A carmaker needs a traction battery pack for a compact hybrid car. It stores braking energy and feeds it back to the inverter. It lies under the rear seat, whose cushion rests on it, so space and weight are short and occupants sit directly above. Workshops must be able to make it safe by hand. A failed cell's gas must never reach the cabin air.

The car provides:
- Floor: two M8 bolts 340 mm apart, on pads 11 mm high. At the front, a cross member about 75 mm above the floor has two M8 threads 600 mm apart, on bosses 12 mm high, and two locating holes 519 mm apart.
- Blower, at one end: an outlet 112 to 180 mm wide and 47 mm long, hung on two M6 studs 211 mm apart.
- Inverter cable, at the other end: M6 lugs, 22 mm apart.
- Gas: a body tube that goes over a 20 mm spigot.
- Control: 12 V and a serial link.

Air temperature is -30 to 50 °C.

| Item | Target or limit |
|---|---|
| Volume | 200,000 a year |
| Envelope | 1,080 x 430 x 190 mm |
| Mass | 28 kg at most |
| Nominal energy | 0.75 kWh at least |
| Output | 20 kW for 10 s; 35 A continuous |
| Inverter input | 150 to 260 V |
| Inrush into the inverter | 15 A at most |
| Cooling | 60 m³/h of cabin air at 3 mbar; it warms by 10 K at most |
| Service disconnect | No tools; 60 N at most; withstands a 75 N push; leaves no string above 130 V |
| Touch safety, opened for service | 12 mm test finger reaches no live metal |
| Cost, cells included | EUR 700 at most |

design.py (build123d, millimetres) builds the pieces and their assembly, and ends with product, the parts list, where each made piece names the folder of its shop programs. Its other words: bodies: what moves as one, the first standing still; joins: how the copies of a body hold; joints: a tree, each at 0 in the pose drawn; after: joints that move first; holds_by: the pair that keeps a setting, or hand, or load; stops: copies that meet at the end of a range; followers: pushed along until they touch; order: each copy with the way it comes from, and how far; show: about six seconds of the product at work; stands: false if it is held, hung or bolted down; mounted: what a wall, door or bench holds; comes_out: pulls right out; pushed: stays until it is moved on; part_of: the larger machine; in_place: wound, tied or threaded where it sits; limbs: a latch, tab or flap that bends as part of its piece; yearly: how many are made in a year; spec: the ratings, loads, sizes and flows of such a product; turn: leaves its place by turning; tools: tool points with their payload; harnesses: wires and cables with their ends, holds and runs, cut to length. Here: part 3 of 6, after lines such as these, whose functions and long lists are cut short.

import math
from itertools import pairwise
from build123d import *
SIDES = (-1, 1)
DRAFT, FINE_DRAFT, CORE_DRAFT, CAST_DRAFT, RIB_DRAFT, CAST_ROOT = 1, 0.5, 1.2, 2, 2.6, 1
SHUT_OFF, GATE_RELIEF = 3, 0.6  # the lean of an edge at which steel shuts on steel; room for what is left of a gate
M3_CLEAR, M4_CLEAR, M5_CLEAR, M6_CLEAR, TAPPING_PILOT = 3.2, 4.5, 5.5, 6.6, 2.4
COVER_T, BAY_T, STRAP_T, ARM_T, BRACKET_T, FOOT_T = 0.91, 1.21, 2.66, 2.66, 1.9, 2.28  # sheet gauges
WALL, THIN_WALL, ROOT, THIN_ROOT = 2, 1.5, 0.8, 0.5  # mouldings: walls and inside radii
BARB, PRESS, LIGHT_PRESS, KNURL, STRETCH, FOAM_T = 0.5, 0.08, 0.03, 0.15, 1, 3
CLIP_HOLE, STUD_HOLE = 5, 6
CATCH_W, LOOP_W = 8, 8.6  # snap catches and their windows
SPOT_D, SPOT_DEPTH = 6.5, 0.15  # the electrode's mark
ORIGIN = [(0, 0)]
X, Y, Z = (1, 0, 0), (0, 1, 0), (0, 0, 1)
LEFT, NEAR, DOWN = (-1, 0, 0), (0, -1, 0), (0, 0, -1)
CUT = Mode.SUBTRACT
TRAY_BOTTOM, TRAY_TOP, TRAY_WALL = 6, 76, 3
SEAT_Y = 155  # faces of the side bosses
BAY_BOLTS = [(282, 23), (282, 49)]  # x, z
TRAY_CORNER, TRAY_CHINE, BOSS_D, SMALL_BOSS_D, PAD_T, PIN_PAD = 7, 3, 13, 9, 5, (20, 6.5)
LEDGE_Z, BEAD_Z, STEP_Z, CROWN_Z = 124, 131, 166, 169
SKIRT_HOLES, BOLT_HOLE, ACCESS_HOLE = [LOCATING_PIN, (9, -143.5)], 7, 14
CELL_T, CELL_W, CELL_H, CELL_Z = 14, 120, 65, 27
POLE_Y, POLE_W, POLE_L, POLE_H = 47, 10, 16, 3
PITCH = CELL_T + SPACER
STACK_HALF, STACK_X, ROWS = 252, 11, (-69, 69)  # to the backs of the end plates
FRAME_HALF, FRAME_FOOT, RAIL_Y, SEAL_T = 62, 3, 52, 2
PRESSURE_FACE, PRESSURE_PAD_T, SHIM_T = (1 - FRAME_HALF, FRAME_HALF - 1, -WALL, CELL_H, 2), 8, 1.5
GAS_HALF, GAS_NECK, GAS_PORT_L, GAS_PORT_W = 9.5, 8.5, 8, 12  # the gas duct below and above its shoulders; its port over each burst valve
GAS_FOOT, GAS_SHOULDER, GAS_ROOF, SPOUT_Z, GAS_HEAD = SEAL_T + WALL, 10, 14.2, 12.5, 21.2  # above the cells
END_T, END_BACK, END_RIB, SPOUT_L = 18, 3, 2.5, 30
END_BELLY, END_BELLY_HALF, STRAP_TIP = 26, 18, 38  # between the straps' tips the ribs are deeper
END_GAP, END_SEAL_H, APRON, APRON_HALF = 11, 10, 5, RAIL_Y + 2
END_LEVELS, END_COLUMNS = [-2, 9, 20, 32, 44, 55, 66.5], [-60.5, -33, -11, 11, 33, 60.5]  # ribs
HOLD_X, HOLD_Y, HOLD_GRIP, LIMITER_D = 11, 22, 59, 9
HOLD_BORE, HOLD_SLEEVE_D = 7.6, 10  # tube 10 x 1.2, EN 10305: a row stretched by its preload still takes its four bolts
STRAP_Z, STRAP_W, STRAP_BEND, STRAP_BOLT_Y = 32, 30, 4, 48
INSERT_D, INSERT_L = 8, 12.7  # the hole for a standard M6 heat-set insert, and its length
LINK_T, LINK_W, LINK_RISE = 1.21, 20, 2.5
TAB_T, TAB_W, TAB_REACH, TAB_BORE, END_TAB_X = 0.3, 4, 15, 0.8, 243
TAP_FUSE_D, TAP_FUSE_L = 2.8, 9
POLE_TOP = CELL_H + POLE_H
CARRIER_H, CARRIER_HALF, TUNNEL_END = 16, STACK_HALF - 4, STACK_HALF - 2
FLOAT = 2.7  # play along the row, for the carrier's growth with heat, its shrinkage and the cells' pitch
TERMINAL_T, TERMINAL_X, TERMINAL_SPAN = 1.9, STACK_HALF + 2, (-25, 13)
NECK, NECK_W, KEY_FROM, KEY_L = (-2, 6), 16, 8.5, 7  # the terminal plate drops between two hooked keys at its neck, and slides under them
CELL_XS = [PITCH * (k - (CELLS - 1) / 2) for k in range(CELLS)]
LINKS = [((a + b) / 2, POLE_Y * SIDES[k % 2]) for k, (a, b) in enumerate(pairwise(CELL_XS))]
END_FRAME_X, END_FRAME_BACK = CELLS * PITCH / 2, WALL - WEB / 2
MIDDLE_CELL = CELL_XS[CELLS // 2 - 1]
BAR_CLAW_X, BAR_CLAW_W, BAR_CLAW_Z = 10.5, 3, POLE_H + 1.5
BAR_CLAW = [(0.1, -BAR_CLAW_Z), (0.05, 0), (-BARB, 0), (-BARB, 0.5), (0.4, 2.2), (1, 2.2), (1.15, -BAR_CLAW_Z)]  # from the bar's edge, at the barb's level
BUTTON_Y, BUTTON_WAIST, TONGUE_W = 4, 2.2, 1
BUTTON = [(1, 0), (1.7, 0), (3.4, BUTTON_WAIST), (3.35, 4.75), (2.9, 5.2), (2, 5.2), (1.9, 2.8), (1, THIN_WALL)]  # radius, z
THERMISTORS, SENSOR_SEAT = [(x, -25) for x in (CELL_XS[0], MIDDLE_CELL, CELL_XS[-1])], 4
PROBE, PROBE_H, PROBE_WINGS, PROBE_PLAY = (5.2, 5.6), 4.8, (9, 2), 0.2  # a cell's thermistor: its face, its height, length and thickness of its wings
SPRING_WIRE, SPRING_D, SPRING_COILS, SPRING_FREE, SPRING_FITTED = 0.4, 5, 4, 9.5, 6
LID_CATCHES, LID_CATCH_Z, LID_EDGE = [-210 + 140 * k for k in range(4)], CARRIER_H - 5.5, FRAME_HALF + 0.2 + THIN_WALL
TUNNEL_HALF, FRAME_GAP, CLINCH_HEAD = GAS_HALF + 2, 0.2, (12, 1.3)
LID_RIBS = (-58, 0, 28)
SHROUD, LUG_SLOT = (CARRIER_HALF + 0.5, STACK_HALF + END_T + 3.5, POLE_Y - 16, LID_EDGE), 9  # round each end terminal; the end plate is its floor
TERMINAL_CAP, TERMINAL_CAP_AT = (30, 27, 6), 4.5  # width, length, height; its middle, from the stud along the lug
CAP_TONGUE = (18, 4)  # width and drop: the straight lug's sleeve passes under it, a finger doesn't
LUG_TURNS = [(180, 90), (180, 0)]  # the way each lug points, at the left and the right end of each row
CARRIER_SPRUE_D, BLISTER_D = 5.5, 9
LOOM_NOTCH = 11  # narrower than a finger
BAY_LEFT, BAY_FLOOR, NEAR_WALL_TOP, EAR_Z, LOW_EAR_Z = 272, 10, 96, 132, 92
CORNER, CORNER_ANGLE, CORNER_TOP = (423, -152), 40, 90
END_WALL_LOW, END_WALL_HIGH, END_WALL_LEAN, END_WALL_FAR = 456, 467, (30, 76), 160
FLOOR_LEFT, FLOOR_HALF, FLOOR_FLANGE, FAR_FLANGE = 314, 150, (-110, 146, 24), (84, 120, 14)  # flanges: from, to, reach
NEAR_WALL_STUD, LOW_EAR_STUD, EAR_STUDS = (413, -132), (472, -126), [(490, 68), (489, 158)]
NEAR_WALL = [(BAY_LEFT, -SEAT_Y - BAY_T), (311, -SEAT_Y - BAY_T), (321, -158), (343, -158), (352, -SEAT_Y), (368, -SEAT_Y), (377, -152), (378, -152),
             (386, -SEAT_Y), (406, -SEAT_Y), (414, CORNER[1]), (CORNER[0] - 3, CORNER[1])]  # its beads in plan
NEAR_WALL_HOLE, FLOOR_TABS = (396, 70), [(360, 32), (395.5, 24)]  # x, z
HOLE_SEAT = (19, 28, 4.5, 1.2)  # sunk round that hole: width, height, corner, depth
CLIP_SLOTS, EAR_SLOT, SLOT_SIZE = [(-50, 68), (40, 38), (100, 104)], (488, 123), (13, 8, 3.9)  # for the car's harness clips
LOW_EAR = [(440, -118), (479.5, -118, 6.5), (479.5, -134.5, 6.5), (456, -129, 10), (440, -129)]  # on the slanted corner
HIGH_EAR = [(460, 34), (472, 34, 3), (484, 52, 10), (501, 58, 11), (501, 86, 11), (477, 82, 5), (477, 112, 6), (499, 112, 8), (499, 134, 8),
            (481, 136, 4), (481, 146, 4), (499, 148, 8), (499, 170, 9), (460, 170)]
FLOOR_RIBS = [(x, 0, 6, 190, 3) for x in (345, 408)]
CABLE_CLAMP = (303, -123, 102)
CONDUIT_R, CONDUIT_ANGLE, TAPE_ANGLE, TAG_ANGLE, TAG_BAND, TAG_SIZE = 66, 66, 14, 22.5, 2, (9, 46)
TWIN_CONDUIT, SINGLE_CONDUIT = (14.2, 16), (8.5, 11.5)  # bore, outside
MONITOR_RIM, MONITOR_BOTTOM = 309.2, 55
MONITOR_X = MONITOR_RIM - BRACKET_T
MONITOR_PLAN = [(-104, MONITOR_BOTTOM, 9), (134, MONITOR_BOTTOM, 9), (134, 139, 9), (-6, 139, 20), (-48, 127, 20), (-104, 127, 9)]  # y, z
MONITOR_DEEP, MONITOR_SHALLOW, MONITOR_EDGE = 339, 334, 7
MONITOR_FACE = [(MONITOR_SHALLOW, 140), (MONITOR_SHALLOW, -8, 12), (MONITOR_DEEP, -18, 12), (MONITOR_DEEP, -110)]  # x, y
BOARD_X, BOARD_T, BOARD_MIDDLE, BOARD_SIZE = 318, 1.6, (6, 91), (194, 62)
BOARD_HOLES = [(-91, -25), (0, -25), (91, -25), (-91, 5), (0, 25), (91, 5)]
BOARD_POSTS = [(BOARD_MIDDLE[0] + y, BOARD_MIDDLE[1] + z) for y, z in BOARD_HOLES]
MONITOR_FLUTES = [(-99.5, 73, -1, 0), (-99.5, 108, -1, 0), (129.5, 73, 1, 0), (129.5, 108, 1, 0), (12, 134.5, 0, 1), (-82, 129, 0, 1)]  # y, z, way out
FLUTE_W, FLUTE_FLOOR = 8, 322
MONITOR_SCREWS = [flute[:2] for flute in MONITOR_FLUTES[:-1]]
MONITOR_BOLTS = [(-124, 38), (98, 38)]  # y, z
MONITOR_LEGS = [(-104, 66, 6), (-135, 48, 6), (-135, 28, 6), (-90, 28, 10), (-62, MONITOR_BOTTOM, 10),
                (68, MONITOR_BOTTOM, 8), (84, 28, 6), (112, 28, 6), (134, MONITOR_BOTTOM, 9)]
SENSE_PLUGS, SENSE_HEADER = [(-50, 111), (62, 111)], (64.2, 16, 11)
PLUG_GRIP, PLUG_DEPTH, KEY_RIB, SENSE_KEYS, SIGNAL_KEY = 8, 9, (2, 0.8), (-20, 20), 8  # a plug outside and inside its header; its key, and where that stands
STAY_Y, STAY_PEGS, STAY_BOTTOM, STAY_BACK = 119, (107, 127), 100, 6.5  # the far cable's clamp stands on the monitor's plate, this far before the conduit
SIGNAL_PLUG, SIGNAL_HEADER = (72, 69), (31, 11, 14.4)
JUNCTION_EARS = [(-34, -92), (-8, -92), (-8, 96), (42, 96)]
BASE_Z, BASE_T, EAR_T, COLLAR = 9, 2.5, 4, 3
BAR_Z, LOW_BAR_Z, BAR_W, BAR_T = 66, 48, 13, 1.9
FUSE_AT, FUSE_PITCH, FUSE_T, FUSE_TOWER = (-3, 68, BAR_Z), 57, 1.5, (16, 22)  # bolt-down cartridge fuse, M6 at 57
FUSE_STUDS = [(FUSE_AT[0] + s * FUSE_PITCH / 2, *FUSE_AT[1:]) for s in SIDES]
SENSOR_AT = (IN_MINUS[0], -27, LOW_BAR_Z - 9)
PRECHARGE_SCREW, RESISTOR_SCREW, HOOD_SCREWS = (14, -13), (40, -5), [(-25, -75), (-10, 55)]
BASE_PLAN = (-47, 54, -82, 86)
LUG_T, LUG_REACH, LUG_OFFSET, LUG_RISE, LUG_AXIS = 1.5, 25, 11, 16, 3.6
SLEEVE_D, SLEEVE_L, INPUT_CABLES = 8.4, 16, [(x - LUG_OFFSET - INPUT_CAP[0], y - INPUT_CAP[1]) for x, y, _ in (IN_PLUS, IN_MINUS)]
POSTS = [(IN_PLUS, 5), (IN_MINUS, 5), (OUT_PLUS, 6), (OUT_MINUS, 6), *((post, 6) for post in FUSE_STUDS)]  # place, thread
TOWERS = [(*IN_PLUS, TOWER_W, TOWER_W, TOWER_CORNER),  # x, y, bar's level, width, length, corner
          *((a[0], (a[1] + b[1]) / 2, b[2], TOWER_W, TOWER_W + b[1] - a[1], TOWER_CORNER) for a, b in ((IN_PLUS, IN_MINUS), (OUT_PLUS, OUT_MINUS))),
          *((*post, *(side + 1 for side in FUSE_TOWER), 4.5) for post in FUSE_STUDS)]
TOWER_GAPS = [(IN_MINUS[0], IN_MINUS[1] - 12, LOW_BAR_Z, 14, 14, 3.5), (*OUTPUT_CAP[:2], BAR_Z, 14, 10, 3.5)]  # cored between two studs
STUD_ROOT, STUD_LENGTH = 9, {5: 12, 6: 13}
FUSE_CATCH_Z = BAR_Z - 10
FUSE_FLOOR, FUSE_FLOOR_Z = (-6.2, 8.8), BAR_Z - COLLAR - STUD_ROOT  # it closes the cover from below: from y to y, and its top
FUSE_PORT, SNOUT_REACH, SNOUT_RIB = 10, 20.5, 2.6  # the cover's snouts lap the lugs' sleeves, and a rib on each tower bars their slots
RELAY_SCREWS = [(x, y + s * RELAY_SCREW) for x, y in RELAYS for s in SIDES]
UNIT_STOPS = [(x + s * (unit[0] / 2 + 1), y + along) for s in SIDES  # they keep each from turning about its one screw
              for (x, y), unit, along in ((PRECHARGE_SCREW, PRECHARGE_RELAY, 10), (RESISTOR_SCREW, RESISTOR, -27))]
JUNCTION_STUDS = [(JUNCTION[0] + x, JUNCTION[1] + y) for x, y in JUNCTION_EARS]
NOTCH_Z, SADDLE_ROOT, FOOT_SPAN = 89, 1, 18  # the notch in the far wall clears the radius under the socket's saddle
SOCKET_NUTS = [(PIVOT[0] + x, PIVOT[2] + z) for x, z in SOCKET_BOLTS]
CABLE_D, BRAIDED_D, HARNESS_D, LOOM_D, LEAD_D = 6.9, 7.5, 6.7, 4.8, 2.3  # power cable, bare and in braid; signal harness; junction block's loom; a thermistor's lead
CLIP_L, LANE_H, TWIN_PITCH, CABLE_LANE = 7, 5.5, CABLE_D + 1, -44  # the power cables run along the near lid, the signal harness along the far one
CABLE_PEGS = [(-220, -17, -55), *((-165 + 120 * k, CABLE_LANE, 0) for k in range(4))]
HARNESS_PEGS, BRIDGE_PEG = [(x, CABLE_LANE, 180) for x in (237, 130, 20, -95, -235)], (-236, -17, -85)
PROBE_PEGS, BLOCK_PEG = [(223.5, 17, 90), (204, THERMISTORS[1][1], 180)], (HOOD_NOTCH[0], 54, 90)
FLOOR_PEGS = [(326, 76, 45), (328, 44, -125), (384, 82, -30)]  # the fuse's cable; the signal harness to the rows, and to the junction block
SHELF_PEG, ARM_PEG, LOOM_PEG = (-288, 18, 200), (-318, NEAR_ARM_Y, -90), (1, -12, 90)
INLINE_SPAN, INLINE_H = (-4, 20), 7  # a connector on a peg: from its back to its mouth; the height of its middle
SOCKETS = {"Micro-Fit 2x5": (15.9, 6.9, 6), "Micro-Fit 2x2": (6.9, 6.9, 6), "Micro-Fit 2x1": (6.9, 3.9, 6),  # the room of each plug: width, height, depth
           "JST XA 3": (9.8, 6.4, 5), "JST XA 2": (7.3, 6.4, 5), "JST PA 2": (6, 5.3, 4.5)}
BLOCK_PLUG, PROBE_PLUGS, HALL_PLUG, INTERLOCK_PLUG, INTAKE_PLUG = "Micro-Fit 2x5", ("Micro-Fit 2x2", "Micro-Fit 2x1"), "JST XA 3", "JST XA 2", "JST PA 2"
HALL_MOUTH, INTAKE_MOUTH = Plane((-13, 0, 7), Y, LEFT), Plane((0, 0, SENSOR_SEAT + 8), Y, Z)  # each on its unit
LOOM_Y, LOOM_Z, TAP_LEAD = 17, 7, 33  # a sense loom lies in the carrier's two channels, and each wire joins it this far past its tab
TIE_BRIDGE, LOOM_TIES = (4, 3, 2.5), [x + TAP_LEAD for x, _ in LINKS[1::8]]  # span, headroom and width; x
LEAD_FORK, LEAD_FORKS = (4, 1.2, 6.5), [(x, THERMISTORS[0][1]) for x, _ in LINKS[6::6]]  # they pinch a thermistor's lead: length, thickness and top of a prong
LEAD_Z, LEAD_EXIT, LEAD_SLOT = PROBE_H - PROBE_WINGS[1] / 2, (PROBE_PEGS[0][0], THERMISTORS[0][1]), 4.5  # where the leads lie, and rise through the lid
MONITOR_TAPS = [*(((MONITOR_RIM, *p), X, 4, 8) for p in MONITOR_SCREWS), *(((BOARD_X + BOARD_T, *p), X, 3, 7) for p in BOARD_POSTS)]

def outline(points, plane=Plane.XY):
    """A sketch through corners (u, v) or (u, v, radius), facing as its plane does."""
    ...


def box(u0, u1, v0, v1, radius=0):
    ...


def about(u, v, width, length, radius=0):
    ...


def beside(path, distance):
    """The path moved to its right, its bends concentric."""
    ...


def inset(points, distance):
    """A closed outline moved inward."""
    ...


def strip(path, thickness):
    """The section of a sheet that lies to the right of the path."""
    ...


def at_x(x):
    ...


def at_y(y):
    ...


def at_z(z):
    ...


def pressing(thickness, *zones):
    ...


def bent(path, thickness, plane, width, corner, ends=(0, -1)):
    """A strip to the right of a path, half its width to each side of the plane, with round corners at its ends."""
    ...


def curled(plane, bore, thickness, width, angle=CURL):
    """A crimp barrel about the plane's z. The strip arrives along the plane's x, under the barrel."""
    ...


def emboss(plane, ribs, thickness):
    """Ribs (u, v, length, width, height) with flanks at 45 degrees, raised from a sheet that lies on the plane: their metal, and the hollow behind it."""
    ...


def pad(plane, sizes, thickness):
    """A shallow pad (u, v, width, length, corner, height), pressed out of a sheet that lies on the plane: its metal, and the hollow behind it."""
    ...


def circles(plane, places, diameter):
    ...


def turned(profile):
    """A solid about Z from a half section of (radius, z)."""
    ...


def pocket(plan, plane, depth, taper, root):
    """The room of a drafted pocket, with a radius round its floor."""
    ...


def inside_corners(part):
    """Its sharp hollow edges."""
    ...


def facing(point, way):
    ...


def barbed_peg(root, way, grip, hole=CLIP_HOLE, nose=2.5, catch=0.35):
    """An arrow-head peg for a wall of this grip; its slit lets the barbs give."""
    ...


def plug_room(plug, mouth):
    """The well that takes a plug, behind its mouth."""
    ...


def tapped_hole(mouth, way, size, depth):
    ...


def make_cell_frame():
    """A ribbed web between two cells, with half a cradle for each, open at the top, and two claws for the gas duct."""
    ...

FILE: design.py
def make_end_frame():
    """Half a frame, which cools the outer face of an end cell, with a flat back for the pressure pad."""
    with BuildPart() as frame:
        add(make_cell_frame())
        extrude(outline(box(-FRAME_HALF, FRAME_HALF, -WALL, CELL_H), Plane.YZ), END_FRAME_BACK)
        split(bisect_by=at_x(END_FRAME_BACK), keep=Keep.BOTTOM)
    return frame.part


def make_pressure_pad():
    """Microcellular urethane, drawn free. Squeezed by a third it bears with 0.25 MPa, which is the row's 2 kN, and follows the cells as they swell or cool."""
    with BuildPart() as cushion:
        extrude(outline(box(*PRESSURE_FACE)), PRESSURE_PAD_T)
    return cushion.part


def make_shim():  # chosen from 0.5 to 2.5 by the row's length in the press; only the nominal one is drawn
    with BuildPart() as shim:
        extrude(outline(box(*PRESSURE_FACE)), SHIM_T)
    return shim.part


def hold_down_bores():
    """They taper up to the two top ribs, which grip the sleeve."""
    grip, taper = (HOLD_SLEEVE_D - LIGHT_PRESS) / 2, END_LEVELS[-3] - END_RIB
    mouth = grip + taper * math.tan(math.radians(FINE_DRAFT)) + 0.05
    bore = turned([(0, -FRAME_FOOT), (mouth, -FRAME_FOOT), (grip, taper), (grip, END_LEVELS[-2] + WALL), (0, END_LEVELS[-2] + WALL)])
    return [Pos(HOLD_X, s * HOLD_Y) * bore for s in SIDES]


def ribbed_plate(terminal):
    """Six ribs bear the cells' pressure from strap to strap. They swell in the middle, so that the steel sleeves of the hold-down bolts
    pass them at the neutral axis. The row's terminal plate lies on it at y = terminal."""
    outer, back, half = at_x(END_T), at_x(END_BACK), END_RIB / 2
    bolts = [(s * STRAP_BOLT_Y, STRAP_Z) for s in SIDES]
    bays = [(y0 + half, y1 - half, z0 + half, z1 - half) for y0, y1 in pairwise(END_COLUMNS) for z0, z1 in pairwise(END_LEVELS)]
    seat, key, lip = HOLD_GRIP - FRAME_FOOT - 0.4, LINK_W / 2 + 0.1, POLE_TOP + TERMINAL_T + 0.1
    bays = [(y0, y1, seat, POLE_TOP + 10) if z0 > seat and abs(y0 + y1) == 2 * HOLD_Y else (y0, y1, z0, z1) for y0, y1, z0, z1 in bays]
    post = box(key, key + END_RIB, POLE_TOP - 1, POLE_TOP + THIN_WALL)
    hook = [*post[:2], (key + END_RIB, lip + WALL), (NECK_W / 2 + 0.2, lip + WALL), (NECK_W / 2 + 0.2, lip), (key, lip)]
    side = [(-END_T, FRAME_HALF), (END_T, FRAME_HALF, STRAP_BEND), (END_T, STRAP_TIP - 4, 16), (END_BELLY, END_BELLY_HALF, 16)]  # the straps wrap its corners
    with BuildPart() as plate:
        extrude(outline(box(-FRAME_HALF, FRAME_HALF, -FRAME_FOOT, POLE_TOP, 1), Plane.YZ), END_BELLY, taper=FINE_DRAFT)
        add([pocket(box(*bay, 1.5), at_x(END_BELLY), END_BACK - END_BELLY, DRAFT, ROOT) for bay in bays], mode=CUT)
        extrude(outline([*side, *((x, -y, *r) for x, y, *r in side[::-1])]), 2 * CELL_H, both=True, mode=Mode.INTERSECT)
        extrude(circles(back, bolts, INSERT_D + 7), END_T - END_BACK, taper=DRAFT)
        fillet([edge for edge in inside_corners(plate.part) if edge.center().Z < END_LEVELS[-2]], THIN_ROOT)
        for rib, rim in ((END_LEVELS[1] - half, -CELL_H), (END_LEVELS[-2] + half, 2 * CELL_H)):  # room for the end seal, and for hose and wires
            extrude(outline(box(-FRAME_HALF, FRAME_HALF, rib, rim), at_x(END_BELLY)), END_T - END_BELLY, taper=DRAFT, mode=CUT)
        extrude(outline(box(-APRON_HALF, APRON_HALF, -FRAME_FOOT, WALL - FRAME_FOOT), Plane.YZ), END_T + APRON, taper=FINE_DRAFT)
        for s in SIDES:  # two hooked keys keep the nut's torque and the cable's pull from the cell's pole
            for section, length in ((post, -KEY_FROM), (hook, KEY_L)):
                extrude(outline([(terminal + s * y, z) for y, z in section], at_x(KEY_FROM)), length, taper=FINE_DRAFT)
        extrude(outline(box(-TUNNEL_HALF - 1, TUNNEL_HALF + 1, CELL_H, CELL_H + GAS_SHOULDER, 2), Plane.YZ), END_BACK)  # it stops the gas duct
        extrude(circles(outer, bolts, INSERT_D), -14, taper=FINE_DRAFT, mode=CUT)
        add(hold_down_bores(), mode=CUT)
        head = about(terminal, POLE_TOP, CLINCH_HEAD[0] + 2, 2 * CLINCH_HEAD[1] + 0.6, THIN_ROOT)  # room for the terminal stud's head
        extrude(outline(head, outer), -END_T, taper=FINE_DRAFT, mode=CUT)
    return plate.part


def make_end_plate():
    """At the left end of a row, with a fork for the neck of its gas duct."""
    fork = box(-GAS_NECK - 0.2, GAS_NECK + 0.2, CELL_H + SEAL_T - 0.3, CELL_H + GAS_HEAD, THIN_ROOT)
    with BuildPart() as plate:
        add(ribbed_plate(-POLE_Y))
        extrude(outline(fork, Plane.YZ), END_T, taper=-FINE_DRAFT, mode=CUT)
    return plate.part


def make_blind_end_plate():
    return ribbed_plate(POLE_Y)


def make_restraint_strap():
    end, tip = STACK_HALF + END_T, STRAP_TIP
    with BuildPart() as strap:
        add(bent([(end, tip), (end, FRAME_HALF, STRAP_BEND), (-end, FRAME_HALF, STRAP_BEND), (-end, tip)], STRAP_T, Plane.XY, STRAP_W, 4))
        extrude(circles(Plane.YZ, [(STRAP_BOLT_Y, 0)], M6_CLEAR), end + STRAP_T, both=True, mode=CUT)
    return strap.part


def make_bus_bar():
    end = (PITCH + POLE_W) / 2
    with BuildPart() as bar:
        path = [(end, 0), (5.5, 0, 2 * LINK_T), (3, LINK_RISE, LINK_T), (-3, LINK_RISE, LINK_T), (-5.5, 0, 2 * LINK_T), (-end, 0)]
        add(bent(path, LINK_T, Plane.XZ, LINK_W, 1.5))
        extrude(circles(Plane.XY, [(s * (PITCH / 2 + 1), 0) for s in SIDES], 2), LINK_T, mode=CUT)  # the welder gauges the pole's height through these
    return bar.part


def make_terminal_plate():
    (tail, tip), (start, end), half, waist = TERMINAL_SPAN, NECK, LINK_W / 2, NECK_W / 2
    edge = [(tail, half, 2), (start, half, 0.95), (start, waist, 0.95), (end, waist, 0.95), (end, half, 0.95), (tip, half, 1)]
    with BuildPart() as plate:
        extrude(outline([*edge, *((x, -y, r) for x, y, r in edge[::-1])]), TERMINAL_T)
        extrude(circles(Plane.XY, ORIGIN, 5), TERMINAL_T, mode=CUT)
    return plate.part


def make_sense_tab():  # without the drop of resin that seals its weld
    with BuildPart() as tab:
        add(bent([(3, 0), (-TAB_REACH, 0)], TAB_T, Plane.YZ, TAB_W, 0.5, [0]))
        add(curled(Plane((0, -TAB_REACH, TAB_T + TAB_BORE / 2), (0, -1, 0), (-1, 0, 0)), TAB_BORE, TAB_T, TAB_W))
    return tab.part


def make_tap_fuse():
    """Its lead is crimped in the tab's barrel; the sense wire is spliced to the other lead under its sleeve."""
    with BuildPart() as fuse:
        extrude(circles(Plane.YZ, ORIGIN, TAB_BORE), TAB_W / 2, both=True)
        extrude(circles(at_x(TAB_W / 2), ORIGIN, TAP_FUSE_D), TAP_FUSE_L)
    return fuse.part


def bar_seats():
    """The middle of each bar in the carrier, with y pointing outward."""
    return [Pos(x, y) * Rot(0, 0, 180 * (y < 0)) for x, y in LINKS]


def claw_wedges(width, top):
    """A bar's claws, and the windows under their barbs, narrow upward between these flanks."""
    root, tip = (BAR_CLAW_W / 2 + (BAR_CLAW_Z - z) * math.tan(math.radians(SHUT_OFF)) for z in (0, top))
    flanks = [(-root, 0), (root, 0), (tip, top), (-tip, top)]
    with BuildPart() as wedges:
        extrude([outline([(e * BAR_CLAW_X + x, z) for x, z in flanks], Plane.XZ) for e in SIDES], width / 2, both=True)
    return wedges.part


def bar_holder():
    """Four claws keep a bar on its ledges. A button under its hump sets it along the row: it drops between the two poles, and its tongue bends as the carrier floats."""
    with BuildPart() as holder:
        extrude([outline([(s * (LINK_W / 2 + y), BAR_CLAW_Z + z) for y, z in BAR_CLAW], Plane.YZ) for s in SIDES], PITCH, both=True)
        add(claw_wedges(2 * LINK_W, CARRIER_H), mode=Mode.INTERSECT)
        add(Pos(0, BUTTON_Y) * turned(BUTTON))
        extrude(outline(box(-TONGUE_W / 2, TONGUE_W / 2, -LINK_W / 2, BUTTON_Y - 1.6)), BUTTON_WAIST)
    return holder.part


def bridge_room(span, roof, breadth, wall):
    """Under a bridge on the carrier's floor, open along x; with a wall, the bridge itself. Its open sides lean inward."""
    width = span + 2 * wall
    foot, top = (breadth / 2 + (roof - z) * math.tan(math.radians(SHUT_OFF)) for z in (0, roof + wall))
    with BuildPart() as room:
        extrude(outline(about(0, 0, PITCH, width)), roof + wall, taper=FINE_DRAFT)
        extrude(outline([(-foot, 0), (foot, 0), (top, roof + wall), (-top, roof + wall)], Plane.XZ), width, both=True, mode=Mode.INTERSECT)
    return room.part


def bridge_rooms(wall=0):
    """A bridge stands over each thermistor, and one under each tie of the sense loom."""
    probe, tie = bridge_room(PROBE[1] + 2 * PROBE_PLAY, PROBE_H + SPRING_FITTED, SPRING_D, wall), bridge_room(*TIE_BRIDGE, wall)
    return [*(Pos(*p) * probe for p in THERMISTORS), *(Pos(x, s * LOOM_Y) * Rot(0, 0, 90) * tie for x in LOOM_TIES for s in SIDES)]

def make_bus_bar_carrier():
    """It lies on the cells, and the welded bars hold it down by its ledges: a pocket for each bar, two wire channels, and a tunnel over the gas duct,
    which backs the frames' claws. The middle cell's poles locate it; on all the others it floats."""
    top, inner, outer, end = at_z(CARRIER_H), TUNNEL_HALF + THIN_WALL, FRAME_HALF - THIN_WALL, CARRIER_HALF - THIN_WALL
    with BuildPart() as carrier:
        extrude(outline(about(0, 0, 2 * CARRIER_HALF, 2 * FRAME_HALF)), CARRIER_H, taper=FINE_DRAFT)
        extrude(outline(about(0, 0, 2 * TUNNEL_END, 2 * inner)), CARRIER_H, taper=FINE_DRAFT)
        add(pocket(about(0, 0, 2 * STACK_HALF, 2 * TUNNEL_HALF), Plane.XY, CARRIER_H - THIN_WALL, FINE_DRAFT, THIN_ROOT), mode=CUT)
        chamfer(carrier.edges().filter_by(Axis.X).group_by(Axis.Z)[0].sort_by_distance((0, 0, 0))[:2], 1.2)  # it leads the claws in
        for s in SIDES:
            add(pocket(box(-end, end, s * inner, s * outer, 1), top, THIN_WALL - CARRIER_H, FINE_DRAFT, THIN_ROOT), mode=CUT)
            for e in SIDES:  # ledges under the bars' edges
                extrude(outline(about(0, s * POLE_Y + e * (POLE_L / 2 + 1.2), 2 * end - 2, THIN_WALL), at_z(THIN_WALL)), POLE_H - THIN_WALL - 0.2)
            for x in LID_CATCHES:
                catch = [(-1, 0), (0.2 + BARB, 0), (0.2 + BARB, 0.6), (-1, 4.5)]
                extrude(outline([(s * (FRAME_HALF + y), LID_CATCH_Z + z) for y, z in catch], at_x(x)), CATCH_W / 2, both=True)
            # The end walls let out only the terminal plates, into their shrouds, and the wires
            extrude(outline(box(s * (end - 1), s * TUNNEL_END, SHROUD[2] - 1, outer - 2), top), THIN_WALL - CARRIER_H, taper=FINE_DRAFT, mode=CUT)
            extrude(outline(box(end - 2, TUNNEL_END, s * inner, s * (inner + LOOM_NOTCH)), top), POLE_H - CARRIER_H, taper=FINE_DRAFT, mode=CUT)
        walls = {(round(x + s * PITCH, 2), y) for x, y in LINKS for s in SIDES if abs(x + s * PITCH) < CELL_XS[-1]}
        extrude([outline(about(x, y + math.copysign(1, y), THIN_WALL, 26), at_z(THIN_WALL)) for x, y in sorted(walls)], CARRIER_H - THIN_WALL, taper=FINE_DRAFT)
        windows = [about(x, s * POLE_Y, POLE_W + (0.6 if x == MIDDLE_CELL else 2 * FLOAT), POLE_L + 0.8) for x in CELL_XS for s in SIDES]
        windows += [about(*link, PITCH, POLE_L + 0.8) for link in LINKS]
        extrude([outline(window) for window in windows], POLE_H, mode=CUT)
        with Locations(bar_seats()):
            add(claw_wedges(LINK_W + 2 * BAR_CLAW[0][0], POLE_H), mode=CUT)  # under the barbs
            add(bar_holder())
        # The bridges, with a pip that seats each thermistor's spring, and forks for the leads
        roof, (length, prong, height) = PROBE_H + SPRING_FITTED, LEAD_FORK
        add(bridge_rooms(THIN_WALL))
        add(bridge_rooms(), mode=CUT)
        extrude(circles(at_z(roof), THERMISTORS, SPRING_D - 3 * SPRING_WIRE), -2 * SPRING_WIRE, taper=20)
        prongs = [about(x, y + s * (LEAD_D + prong) / 2, length, prong, THIN_ROOT) for x, y in LEAD_FORKS for s in SIDES]
        extrude([outline(plan, at_z(THIN_WALL)) for plan in prongs], height - THIN_WALL, taper=FINE_DRAFT)
    return carrier.part


def lid_windows():
    """The openings of a lid's latch loops, which widen upward through its plate."""
    plans = [outline(about(x, s * LID_EDGE, LOOP_W, 2 * THIN_WALL + 0.2), at_z(LID_CATCH_Z - CARRIER_H)) for x in LID_CATCHES for s in SIDES]
    with BuildPart() as windows:
        extrude(plans, CARRIER_H + THIN_WALL - LID_CATCH_Z, taper=-SHUT_OFF)
    return windows.solids()


def carrier_lid(turns, pegs):
    """It closes the carrier on the bench. Each of the row's terminals stands in a shroud, and is reached through a hatch with a cap of its own."""
    (x0, x1, y0, y1), (width, length, _) = SHROUD, TERMINAL_CAP
    skirt, way_out = POLE_H + 0.3 - CARRIER_H, SLEEVE_D + 2 * FLOAT
    with BuildPart() as lid:
        for e in SIDES:
            extrude(outline(box(e * x0, e * x1, y0, y1, 2)), skirt, taper=FINE_DRAFT)
            extrude(outline(box(0, e * (x1 - THIN_WALL), y0 + THIN_WALL, y1 - THIN_WALL, 1), at_z(skirt)), -skirt, taper=FINE_DRAFT, mode=CUT)
        extrude(outline(about(0, 0, 2 * TUNNEL_END, 2 * LID_EDGE, 2)), THIN_WALL)
        extrude(outline(box(-x1, x1, y0, y1, 2)), THIN_WALL)
        for e, turn in zip(SIDES, turns):
            for opening in cap_hatch(TERMINAL_CAP_AT, 0, width, length):
                extrude(Pos(e * TERMINAL_X, POLE_Y) * Rot(0, 0, turn) * outline(opening), THIN_WALL, mode=CUT)
            if turn == 90:  # the straight lug leaves through the side
                extrude(outline(about(e * TERMINAL_X, y1, way_out, 6), at_z(skirt)), -skirt, taper=FINE_DRAFT, mode=CUT)
        for x in LID_CATCHES:
            for s in SIDES:
                extrude(outline(about(x, s * (LID_EDGE - THIN_WALL / 2), 15.5, THIN_WALL)), -8.5, taper=FINE_DRAFT)
        add(lid_windows(), mode=CUT)
        extrude([outline(about(0, y, 2 * STACK_HALF - 40, 1), at_z(THIN_WALL)) for y in LID_RIBS], THIN_WALL, taper=DRAFT)
        fillet([edge for edge in inside_corners(lid.part) if edge.center().Z > THIN_WALL - 0.01], THIN_ROOT)
        extrude(circles(Plane.XY, pegs, CLIP_HOLE), THIN_WALL, mode=CUT)
        # The thermistors' leads slide into a slot from the lid's end, so that their connector needn't be threaded
        extrude(outline(about(TUNNEL_END, LEAD_EXIT[1], 2 * (TUNNEL_END - LEAD_EXIT[0] + LEAD_SLOT), LEAD_SLOT, 2)), THIN_WALL, mode=CUT)
        # A blister clears the stub of the carrier's sprue
        extrude(circles(at_z(THIN_WALL), ORIGIN, BLISTER_D + 2 * THIN_WALL), GATE_RELIEF, taper=45)
        extrude(circles(Plane.XY, ORIGIN, BLISTER_D), GATE_RELIEF, taper=45, mode=CUT)
    return lid.part


def make_carrier_lid():
    return carrier_lid(LUG_TURNS[0], [*CABLE_PEGS, PROBE_PEGS[0]])


def make_far_carrier_lid():
    return carrier_lid(LUG_TURNS[1], [*HARNESS_PEGS, BRIDGE_PEG, PROBE_PEGS[1]])


def terminal_slot():
    """It goes over the lug's sleeve from the side, and is narrower than a finger."""
    width, _, height = TERMINAL_CAP
    plan = box(LUG_OFFSET - TERMINAL_CAP_AT - SLEEVE_D / 2 - FLOAT, width, -LUG_SLOT / 2, LUG_SLOT / 2, 4)
    with BuildPart() as slot:
        extrude(outline(plan, at_z(height)), -height, taper=FINE_DRAFT)
    return slot.part


def make_terminal_cap():
    with BuildPart() as cap:
        add(make_cap(*TERMINAL_CAP, grip=THIN_WALL))
        add(terminal_slot(), mode=CUT)
    return cap.part


def make_tongued_cap():
    """It covers the straight lug. Its tongue hangs before the lid's side opening, and keeps a finger out when the lug is off."""
    (width, _, _), (breadth, drop) = TERMINAL_CAP, CAP_TONGUE
    with BuildPart() as cap:
        add(make_cap(*TERMINAL_CAP, grip=THIN_WALL))
        extrude(outline(box(width / 2 - THIN_WALL, width / 2, -breadth / 2, breadth / 2)), -drop, taper=FINE_DRAFT)
    return cap.part


def make_cable_clip(bore, height, grip, lanes=(0,)):
    """Its top is hinged at one side, and latches shut over what is laid in"""
    eye, eyes = bore / 2 + THIN_WALL, [(lane * TWIN_PITCH / 2, height) for lane in lanes]
    half = eyes[-1][0] + eye
    with BuildPart() as clip:
        extrude(outline(about(0, height, 2 * half, 2 * eye, 3), Plane.YZ), CLIP_L / 2, both=True)
        extrude(outline(about(0, 0, CLIP_L, CLIP_L, 1)), height)
        extrude(circles(Plane.YZ, eyes, bore), CLIP_L, both=True, mode=CUT)
        extrude(outline(box(eyes[0][0], half, height + 0.5, height + 0.7), Plane.YZ), CLIP_L, both=True, mode=CUT)
        add(barbed_peg((0, 0, 0), DOWN, grip))
    return clip.part


def inline_end(along):
    """The back (0) or the mouth (1) of a connector on a peg, facing outward."""
    return Plane((INLINE_SPAN[along], 0, INLINE_H), Y, (LEFT, X)[along])


def make_inline_connector(plug):
    """The half of a wire-to-wire pair that stays on its sub-assembly"""
    width, height, _ = SOCKETS[plug]
    with BuildPart() as connector:
        extrude(outline(about(0, 0, width + 2.6, height + 2.6, 1), inline_end(1)), INLINE_SPAN[0] - INLINE_SPAN[1])
        extrude(outline(about(0, 0, CLIP_L, CLIP_L, 1)), INLINE_H)
        add(plug_room(plug, inline_end(1)), mode=CUT)
        add(barbed_peg((0, 0, 0), DOWN, BASE_T if plug == BLOCK_PLUG else THIN_WALL))
    return connector.part


def make_cell_thermistor():
    """Its flat aluminium face lies on the cell. Until then its wings rest on the carrier's floor, and the face stands out below."""
    length, thickness = PROBE_WINGS
    with BuildPart() as sensor:
        extrude(outline(about(0, 0, *PROBE, THIN_ROOT)), PROBE_H)
        extrude(outline(about(0, 0, length, PROBE[1], THIN_ROOT), at_z(PROBE_H)), -thickness)
        extrude(circles(at_z(PROBE_H), ORIGIN, SPRING_D - 2 * SPRING_WIRE), 2, taper=8)  # the spring's end coil grips it
    return sensor.part


def make_sensor_spring():
    """It presses with 2 N, and with 1.8 N on a low cell under a lifted carrier."""
    return make_bush(SPRING_D - 2 * SPRING_WIRE, SPRING_D, SPRING_FITTED)


def make_thermistor():
    with BuildPart() as sensor:
        extrude(outline(about(0, 0, 8, 7.5, 1), INTAKE_MOUTH), SENSOR_SEAT - INTAKE_MOUTH.origin.Z)
        add(plug_room(INTAKE_PLUG, INTAKE_MOUTH), mode=CUT)
        extrude(circles(Plane.XY, ORIGIN, 1.2), SENSOR_SEAT)  # probe
        add(barbed_peg((0, 0, SENSOR_SEAT), DOWN, SENSOR_SEAT - THIN_WALL, nose=THIN_WALL - 0.1))
    return sensor.part


# ---- Bay

def corner_point(x, inward=0):
    """On the bay's slanted corner."""
    angle = math.radians(CORNER_ANGLE)
    return x, CORNER[1] + (x - CORNER[0]) * math.tan(angle) + inward / math.cos(angle)


def corner_path(x):
    return [corner_point(x), (*CORNER, 5), (CORNER[0] - 3, CORNER[1])]


def near_wall_rows():
    return [(x, [(y, 1), (y, NEAR_WALL_TOP, 4), (-120, NEAR_WALL_TOP)]) for x, y in NEAR_WALL]


def hole_seat():
    x, z = NEAR_WALL_HOLE
    return pad(Plane((x, -SEAT_Y, z), X, Y), (0, 0, *HOLE_SEAT), BAY_T)


def make_bay_near_wall():
    (x, y), (metal, hollow) = NEAR_WALL_STUD, hole_seat()
    flange_trim = [(300, -142), (x - 14, -142, 4), (x - 6, y + 9, 6), (x + 4, y + 9, 5), (x + 9, y - 2), (x + 9, -110), (300, -110)]
    with BuildPart() as wall:
        add([pressing(BAY_T, near_wall_rows()), metal])
        add(hollow, mode=CUT)
        extrude(outline(strip(corner_path(446), BAY_T), at_z(12)), CORNER_TOP - 12)
        extrude(outline(box(260, 308, 64, 110, 4), at_y(-110)), 60, mode=CUT)
        extrude(outline(box(416, 430, -5, 12, 2), at_y(-140)), 30, mode=CUT)
        extrude(outline(flange_trim, at_z(90)), 10, mode=CUT)
        extrude(circles(at_z(90), [NEAR_WALL_STUD], STUD_HOLE), 10, mode=CUT)
        extrude(circles(at_y(-145), BAY_BOLTS + [NEAR_WALL_HOLE], BOLT_HOLE), 20, mode=CUT)
        extrude(circles(at_y(-SEAT_Y), FLOOR_TABS, SPOT_D), -SPOT_DEPTH, mode=CUT)
    return wall.part


def end_wall_form(depth=0):
    """The bay as far as the outside of its end wall and slanted corner, or with a depth as far as their inside."""
    section = beside([(END_WALL_HIGH, 150), (END_WALL_HIGH, END_WALL_LEAN[1], 10), (END_WALL_LOW, END_WALL_LEAN[0], 10), (END_WALL_LOW, 0)], depth)
    start, end = (corner_point(x, BAY_T + depth) for x in (420, 480))
    with BuildPart() as form:
        extrude(outline([*section, (420, 0), (420, 150)], at_y(180)), 340)
        extrude(outline([start, end, (480, 180), (420, 180)]), 150, mode=Mode.INTERSECT)
        fillet([e for e in form.faces().sort_by(Axis.Y)[0].edges() if e.bounding_box().min.X > 450], 6 - depth)
    return form.part


def ear_path(top):
    """The underside of an ear, from its tip to the wall."""
    return [(38, top - BAY_T), (0, top - BAY_T, 3), (0, top - 6)]


def end_wall_ears():
    """Of each, the wall from which it is bent, its top and its plan."""
    return [(Pos(corner_point(END_WALL_HIGH, BAY_T)) * Rot(0, 0, CORNER_ANGLE - 90), LOW_EAR_Z, LOW_EAR), (Pos(END_WALL_HIGH, 0), EAR_Z, HIGH_EAR)]


def make_bay_end_wall():
    low, high = LOW_EAR_Z - 4.5, EAR_Z - 4.5
    edge = [(-139, 12, 3), (END_WALL_FAR, 12, 3), (END_WALL_FAR, high - 10, 4), (170, high - 6, 3), (170, high), (34, high), (34, high - 2, 1),
            (26, high - 2, 4), (-5, 108, 20), (-40, 98, 20), (-80, low - 2, 20),
            (-118, low - 2, 1.5), (-118, low), (-129, low), (-129, low - 2, 1.5), (-139, low - 2, 3)]
    with BuildPart() as wall:
        add(end_wall_form())
        add(end_wall_form(BAY_T), mode=CUT)
        extrude(outline(edge, at_x(420)), 60, mode=Mode.INTERSECT)
        for place, top, plan in end_wall_ears():
            with BuildPart():
                extrude(place * outline(strip(ear_path(top), BAY_T), Plane.XZ), 180, both=True)
                extrude(outline(plan), 150, mode=Mode.INTERSECT)
        extrude(circles(at_z(70), EAR_STUDS + [LOW_EAR_STUD], STUD_HOLE), 70, mode=CUT)
        extrude(outline(about(*EAR_SLOT, *SLOT_SIZE), at_z(120)), 20, mode=CUT)
        extrude([outline(about(*slot, *SLOT_SIZE), at_x(440)) for slot in CLIP_SLOTS], 29, mode=CUT)
    return wall.part


def make_bay_floor():
    """Floor and far wall in one, with weld flanges for the other two walls."""
    under, far, near, half, bend = BAY_FLOOR - BAY_T, SEAT_Y + BAY_T, BAY_T - SEAT_Y, 7.5, BAY_T + 1.5
    (y0, y1, height), (z0, z1, reach), (knee, shoulder) = FLOOR_FLANGE, FAR_FLANGE, END_WALL_LEAN
    low, high, floor_root, wall_root = END_WALL_LOW - BAY_T, END_WALL_HIGH - BAY_T, END_WALL_LOW - 5, END_WALL_HIGH - 5
    left, right, relief = FLOOR_LEFT, low - 0.5, 2
    far_wall = [(BAY_LEFT, 15, 3), (left, 15, 1), (left, 13), (right, 13), (right, knee, 10), (high - 0.5, shoulder, 10), (high - 0.5, z0 - relief, 1),
                (wall_root - relief, z0 - relief, 0.9), (wall_root - relief, z0, 0.9), (wall_root, z0), (wall_root, z1),
                (wall_root - relief, z1, 0.9), (wall_root - relief, z1 + relief, 0.9), (high - 0.5, z1 + relief, 1), (high - 0.5, 136, 3),
                (429, 140, 5), (429, 116, 6), (417, 110, 3), (417, NOTCH_Z, 2), (360, NOTCH_Z, 6), (346, 95, 2), (346, 107, 2),
                (330, 107, 3), (310, 68, 6), (BAY_LEFT, 68, 3)]
    roots = [p for x, _ in FLOOR_TABS for p in ((x - half, -147, 2), (x - half, -FLOOR_HALF), (x + half, -FLOOR_HALF), (x + half, -147, 2))]
    plan = [(left, -147, 4), *roots, (421, -147, 4), (446, -126, 4), (446, y0, 3), (floor_root, y0), (floor_root, y1),
            (floor_root - relief, y1, 0.9), (floor_root - relief, y1 + relief, 0.9), (right, y1 + relief, 1), (right, FLOOR_HALF), (left, FLOOR_HALF)]
    ribs, hollows = emboss(Plane((0, 0, BAY_FLOOR), X, DOWN), FLOOR_RIBS, BAY_T)
    with BuildPart() as floor:
        extrude(outline(plan, at_z(under)), BAY_T)
        extrude(outline(strip([(far, 13), (far, under, bend), (FLOOR_HALF, under)], BAY_T), at_x(left)), right - left)
        extrude(outline(far_wall, at_y(far)), BAY_T)
        for x, _ in FLOOR_TABS:
            add(bent([(-FLOOR_HALF, under), (near, under, bend), (near, 40)], BAY_T, at_x(x), 2 * half, 3, [-1]))
        add(bent([(low, height), (low, under, bend), (floor_root, under)], BAY_T, at_y((y0 + y1) / 2), y1 - y0, 3, [0]))
        add(bent([(wall_root, far), (high, far, bend), (high, far - reach)], BAY_T, at_z((z0 + z1) / 2), z1 - z0, 3, [-1]))
        add(ribs)
        add(hollows, mode=CUT)
        extrude(circles(at_y(far), BAY_BOLTS + SOCKET_NUTS, BOLT_HOLE), BAY_T, mode=CUT)
        extrude(circles(at_z(under), JUNCTION_STUDS, STUD_HOLE), BAY_T, mode=CUT)
        extrude(circles(at_z(under), FLOOR_PEGS, CLIP_HOLE), BAY_T, mode=CUT)
    return floor.part


def make_edge_clip():
    """It grips the bay's corner and takes the tie of the inverter's cable."""
    with BuildPart() as clip:
        extrude(outline(box(-2.5, 4, -7, 9, 1.5), Plane.YZ), 4.5, both=True)
        extrude(outline(box(0, BAY_T, -7, 0.1), Plane.YZ), 5, both=True, mode=CUT)
        extrude(outline(box(-0.5, 2, 2.5, 7), Plane.YZ), 5, both=True, mode=CUT)
    return clip.part


def make_cable_clamp():
    foot = TRAY_TOP - CABLE_CLAMP[2]
    with BuildPart() as clamp:
        extrude(outline(box(-10, 10, -9, 11, 3), at_x(-2.5)), 7)
        extrude(outline(about(0.5, 0, 7, 7), at_z(foot)), -9 - foot)
        add(barbed_peg((0, 0, foot), DOWN, PAD_T))
        extrude(circles(Plane.YZ, [(s * TWIN_PITCH / 2, 0) for s in SIDES], CABLE_D), 5, both=True, mode=CUT)
        extrude(outline(box(-TWIN_PITCH / 2, 10, 0.5, 0.7), Plane.YZ), 5, both=True, mode=CUT)  # it opens here
    return clamp.part


def make_cable_stay():
    """It takes the pull of the far row's cable, which arches free to the service plug."""
    eye = Plane(CONDUITS[1] * facing((CONDUIT_R, -STAY_BACK, 0), Y))
    with BuildPart() as stay:
        extrude(outline(box(STAY_Y - 4, STAY_Y + 4, STAY_BOTTOM, eye.origin.Z - 3, 1), at_x(MONITOR_X)), -7)
        extrude(circles(eye, ORIGIN, CABLE_D + 5), 3, both=True)
        extrude(circles(eye, ORIGIN, CABLE_D), 10, both=True, mode=CUT)
        extrude(CONDUITS[1] * outline(about(CONDUIT_R + CABLE_D, -STAY_BACK, 2 * CABLE_D, 2 * CABLE_D)), 0.2, mode=CUT)  # it opens here
        add([barbed_peg((MONITOR_X, STAY_Y, z), X, BRACKET_T) for z in STAY_PEGS])
    return stay.part


def make_conduit(bore, outer):
    ribs, middle = 22, [(CONDUIT_R, 0)]
    with BuildPart() as conduit:
        revolve(circles(Plane.XZ, middle, outer - 1.4), Axis.Z, CONDUIT_ANGLE)
        extrude([circles(Plane.XZ.rotated((0, 0, (k + 0.8) * CONDUIT_ANGLE / ribs)), middle, outer - 0.06).face() for k in range(ribs)], 2)
        revolve(circles(Plane.XZ, middle, bore), Axis.Z, CONDUIT_ANGLE, mode=CUT)
    return conduit.part


def make_wrap(over, angle, ribs=()):
    with BuildPart() as wrap:
        revolve(circles(Plane.XZ, [(CONDUIT_R, 0)], over + 1), Axis.Z, angle)
        for rib in ribs:  # the conduit's ribs show through
            revolve(circles(Plane.XZ.rotated((0, 0, rib)), [(CONDUIT_R, 0)], over + 1.5), Axis.Z, 1.5)
        revolve(circles(Plane.XZ.rotated((0, 0, -1)), [(CONDUIT_R, 0)], over), Axis.Z, angle + 2, mode=CUT)
    return wrap.part


def make_cable_tag():
    front = SINGLE_CONDUIT[1] / 2 + 0.6
    with BuildPart() as tag:
        add(Rot(0, 0, -TAG_BAND / 2) * make_wrap(SINGLE_CONDUIT[1], TAG_BAND))
        extrude(outline(about(CONDUIT_R, 0, 2, 2), at_z(-front)), 0.5)
        extrude(outline(about(CONDUIT_R - 2.5, 0, *TAG_SIZE, 1), at_z(-front)), -0.3)
    return tag.part


# ---- Monitor

def monitor_body(wall=0, taper=DRAFT):
    face = beside(MONITOR_FACE, wall)
    with BuildPart() as body:
        extrude(outline(inset(MONITOR_PLAN, wall), at_x(MONITOR_RIM)), MONITOR_DEEP - MONITOR_X, taper=taper)
        extrude(outline([*face, (MONITOR_X, face[-1][1]), (MONITOR_X, face[0][1])]), CROWN_Z, mode=Mode.INTERSECT)
        sides = [side for side in body.faces() if side.bounding_box().min.X < BOARD_X]
        fillet([edge for side in sides for edge in side.edges() if edge.bounding_box().min.X > BOARD_X], MONITOR_EDGE - wall)
    return body.part


def flute(y, z, dy, dz):
    """A groove in the case's side, over a screw's boss."""
    return about(y + dy * FLUTE_W / 2, z + dz * FLUTE_W / 2, FLUTE_W * (1 + abs(dy)), FLUTE_W * (1 + abs(dz)), 3.5)


def monitor_room():
    outside = at_x(MONITOR_DEEP)
    with BuildPart() as room:
        add(monitor_body(WALL, CAST_DRAFT))
        extrude([outline(inset(flute(*place), -WALL), outside) for place in MONITOR_FLUTES], MONITOR_RIM - MONITOR_DEEP, taper=CAST_DRAFT, mode=CUT)
        extrude(circles(outside, BOARD_POSTS, 7), BOARD_X + BOARD_T - MONITOR_DEEP, taper=CAST_DRAFT, mode=CUT)
    return room.part


def monitor_casting():
    with BuildPart() as case:
        add(monitor_body())
        add(monitor_room(), mode=CUT)
        fillet(inside_corners(case.part), 0.8)
        add([pocket(flute(*place), at_x(MONITOR_DEEP + 1), FLUTE_FLOOR - MONITOR_DEEP - 1, CAST_DRAFT, CAST_ROOT) for place in MONITOR_FLUTES], mode=CUT)
        window = about(*SIGNAL_PLUG, SIGNAL_HEADER[0] + 1, SIGNAL_HEADER[1] + 1, 1)
        extrude(outline(window, at_x(MONITOR_SHALLOW - WALL - ROOT)), 2 * WALL, taper=-SHUT_OFF, mode=CUT)
    return case.part


def make_monitor_case():
    with BuildPart() as case:
        add(monitor_casting())
        add([tapped_hole(*tap) for tap in MONITOR_TAPS], mode=CUT)
    return case.part


def make_monitor_plate():
    back = at_x(MONITOR_X)
    with BuildPart() as plate:
        extrude(outline(MONITOR_LEGS + MONITOR_PLAN[2:], back), BRACKET_T)
        extrude([outline(about(*plug, SENSE_HEADER[0] + 1, SENSE_HEADER[1] + 1, 1), back) for plug in SENSE_PLUGS], BRACKET_T, mode=CUT)
        extrude(circles(back, MONITOR_SCREWS, M4_CLEAR), BRACKET_T, mode=CUT)
        extrude(circles(back, MONITOR_BOLTS, M6_CLEAR), BRACKET_T, mode=CUT)
        extrude(circles(back, [(STAY_Y, z) for z in STAY_PEGS], CLIP_HOLE), BRACKET_T, mode=CUT)  # for the pegs of the cable stay
    return plate.part


def make_monitor_board():  # conformally coated
    with BuildPart() as board:
        extrude(outline(about(0, 0, *BOARD_SIZE, 3)), BOARD_T)
        extrude(circles(Plane.XY, BOARD_HOLES, M3_CLEAR), BOARD_T, mode=CUT)
    return board.part


def plug_nose(width, height, key, play=0):
    """What of a plug lies in its header, behind the mouth at z = 0: it has a key below, and its latch's barb on top"""
    across, half, (rib, rib_h) = width - 2 * (THIN_WALL - play), height / 2 - THIN_WALL + play, KEY_RIB
    barb = [(half, play - 3), (half + BARB, play - 3), (half + BARB, -3.5), (half, -5 - play)]
    with BuildPart() as nose:
        extrude(outline(about(0, 0, across, 2 * half, THIN_ROOT)), -PLUG_DEPTH)
        extrude(outline(about(key, -half, rib + 2 * play, 2 * rib_h)), -PLUG_DEPTH)
        extrude(outline(barb, Plane.YZ), CATCH_W / 2 + play, both=True)
    return nose.part


def make_header(width, height, length, key):
    """A shrouded board header; its pins aren't drawn"""
    with BuildPart() as header:
        extrude(outline(about(0, 0, width, height, 1.5)), -length)
        add(plug_nose(width, height, key, 0.1), mode=CUT)
    return header.part


def make_harness_plug(width, height, key):
    """The thumb presses its latch between two slits."""
    with BuildPart() as plug:
        extrude(outline(about(0, 0, width, height, 1.5)), PLUG_GRIP)
        extrude([outline(about(s * 6, height / 2, 1.5, 3), at_z(PLUG_GRIP)) for s in SIDES], 1 - PLUG_GRIP, mode=CUT)
        add(plug_nose(width, height, key))
    return plug.part


# ---- Junction block

def tower_cores(wall):
    under, roof = BASE_Z - BASE_T, COLLAR + STUD_ROOT + wall
    cores = [pocket(inset(about(x, y, *plan), wall), at_z(under), z - roof - under, DRAFT, 0.6) for x, y, z, *plan in TOWERS]
    return cores + [pocket(inset(about(x, y, *plan), wall), at_z(z - roof), STUD_ROOT, DRAFT, 0.6) for x, y, z, *plan in TOWER_GAPS]


def fuse_web(foot):
    """It stands between the fuse's towers, and its top is the floor under the fuse"""
    (x, y, _), (front, back), spread = FUSE_AT, FUSE_FLOOR, (FUSE_FLOOR_Z - foot) * math.tan(math.radians(SHUT_OFF))
    section = [(y + front - spread, foot), (y + back + spread, foot), (y + back, FUSE_FLOOR_Z), (y + front, FUSE_FLOOR_Z)]
    with BuildPart() as web:
        extrude(outline(section, at_x(x)), FUSE_PITCH / 2 - WALL, both=True)
    return web.part


def fuse_guards():
    """The web under the fuse, and a rib under each lug"""
    (left, y, _), (right, _, _) = FUSE_STUDS
    with BuildPart() as guards:
        add(fuse_web(BASE_Z))
        for x in (left, right):
            rib = box(x - SNOUT_RIB / 2, x + SNOUT_RIB / 2, y + FUSE_TOWER[1] / 2 - WALL, BASE_PLAN[3] - THIN_ROOT, ROOT)
            extrude(outline(rib, at_z(BASE_Z)), BAR_Z - BASE_Z, taper=FINE_DRAFT)
        add(tower_cores(WALL / 2), mode=CUT)
    return guards.solids()


def fuse_arch():
    """The signal wires pass through the web, under the fuse's floor"""
    with BuildPart() as arch:
        extrude(outline(about(*FUSE_AT[:2], FUSE_PITCH - FUSE_TOWER[0] - 1.2, FUSE_PITCH)), FUSE_FLOOR_Z - WALL, taper=FINE_DRAFT)
        add(fuse_web(0), mode=Mode.INTERSECT)
    return arch.part

def make_junction_base():
    deck, under = at_z(BASE_Z), at_z(BASE_Z - BASE_T)
    screws = HOOD_SCREWS + [PRECHARGE_SCREW, RESISTOR_SCREW]
    with BuildPart() as base:
        extrude(outline(box(*BASE_PLAN, 5)), BASE_Z, taper=DRAFT)
        for x, y in JUNCTION_EARS:
            extrude(outline(about(x, y - math.copysign(3, y), 18, 24, 5)), EAR_T, taper=DRAFT)
        add(pocket(inset(box(*BASE_PLAN, 5), BASE_T), Plane.XY, BASE_Z - BASE_T, DRAFT, ROOT), mode=CUT)
        extrude(circles(under, screws, 6.5), 1 + BASE_T - BASE_Z, taper=DRAFT)
        # Hollow towers, with a bore for each stud
        for x, y, z, *plan in TOWERS:
            extrude(outline(about(x, y, *plan), deck), z - COLLAR - BASE_Z, taper=DRAFT)
        add(tower_cores(WALL), mode=CUT)
        for (x, y, z), d in POSTS:
            extrude(circles(at_z(z - COLLAR), [(x, y)], d + 5 - PRESS), -STUD_ROOT, mode=CUT)
        for s, (x, y, _) in zip(SIDES, FUSE_STUDS):  # cored sides, and catches for the fuse cover
            extrude([outline(about(x, y + e * 8.2, 9, 1.6, 0.6), at_z(BAR_Z - COLLAR)) for e in SIDES], -STUD_ROOT, taper=FINE_DRAFT, mode=CUT)
            catch = [(x + s * (FUSE_TOWER[0] / 2 + out), FUSE_CATCH_Z + up) for out, up in ((-1, 0), (BARB, 0), (BARB, 1), (-1, 4))]
            extrude(outline(catch, at_y(y)), CATCH_W / 2, both=True)
        extrude(circles(deck, [SENSOR_AT], 11.5), SENSOR_AT[2] - BASE_Z, taper=DRAFT)
        fillet([edge for edge in inside_corners(base.part) if abs(edge.center().Z - BASE_Z) < 0.01], 1.5)
        extrude([outline(about(*p, THIN_WALL, 6, THIN_ROOT), deck) for p in UNIT_STOPS], 4, taper=DRAFT)
        add(fuse_guards())
        add(fuse_arch(), mode=CUT)
        extrude(circles(under, [SENSOR_AT], 7.5), SENSOR_AT[2] - BASE_Z, taper=DRAFT, mode=CUT)
        extrude(circles(at_z(SENSOR_AT[2]), [SENSOR_AT], CLIP_HOLE), -BASE_T, mode=CUT)
        extrude(circles(deck, screws, TAPPING_PILOT), -BASE_Z, mode=CUT)
        extrude(circles(deck, RELAY_SCREWS, M4_CLEAR), -BASE_T, mode=CUT)
        extrude(circles(deck, [LOOM_PEG, BLOCK_PEG], CLIP_HOLE), -BASE_T, mode=CUT)
        extrude(circles(Plane.XY, JUNCTION_EARS, LIMITER_D - PRESS), EAR_T, mode=CUT)
    return base.part
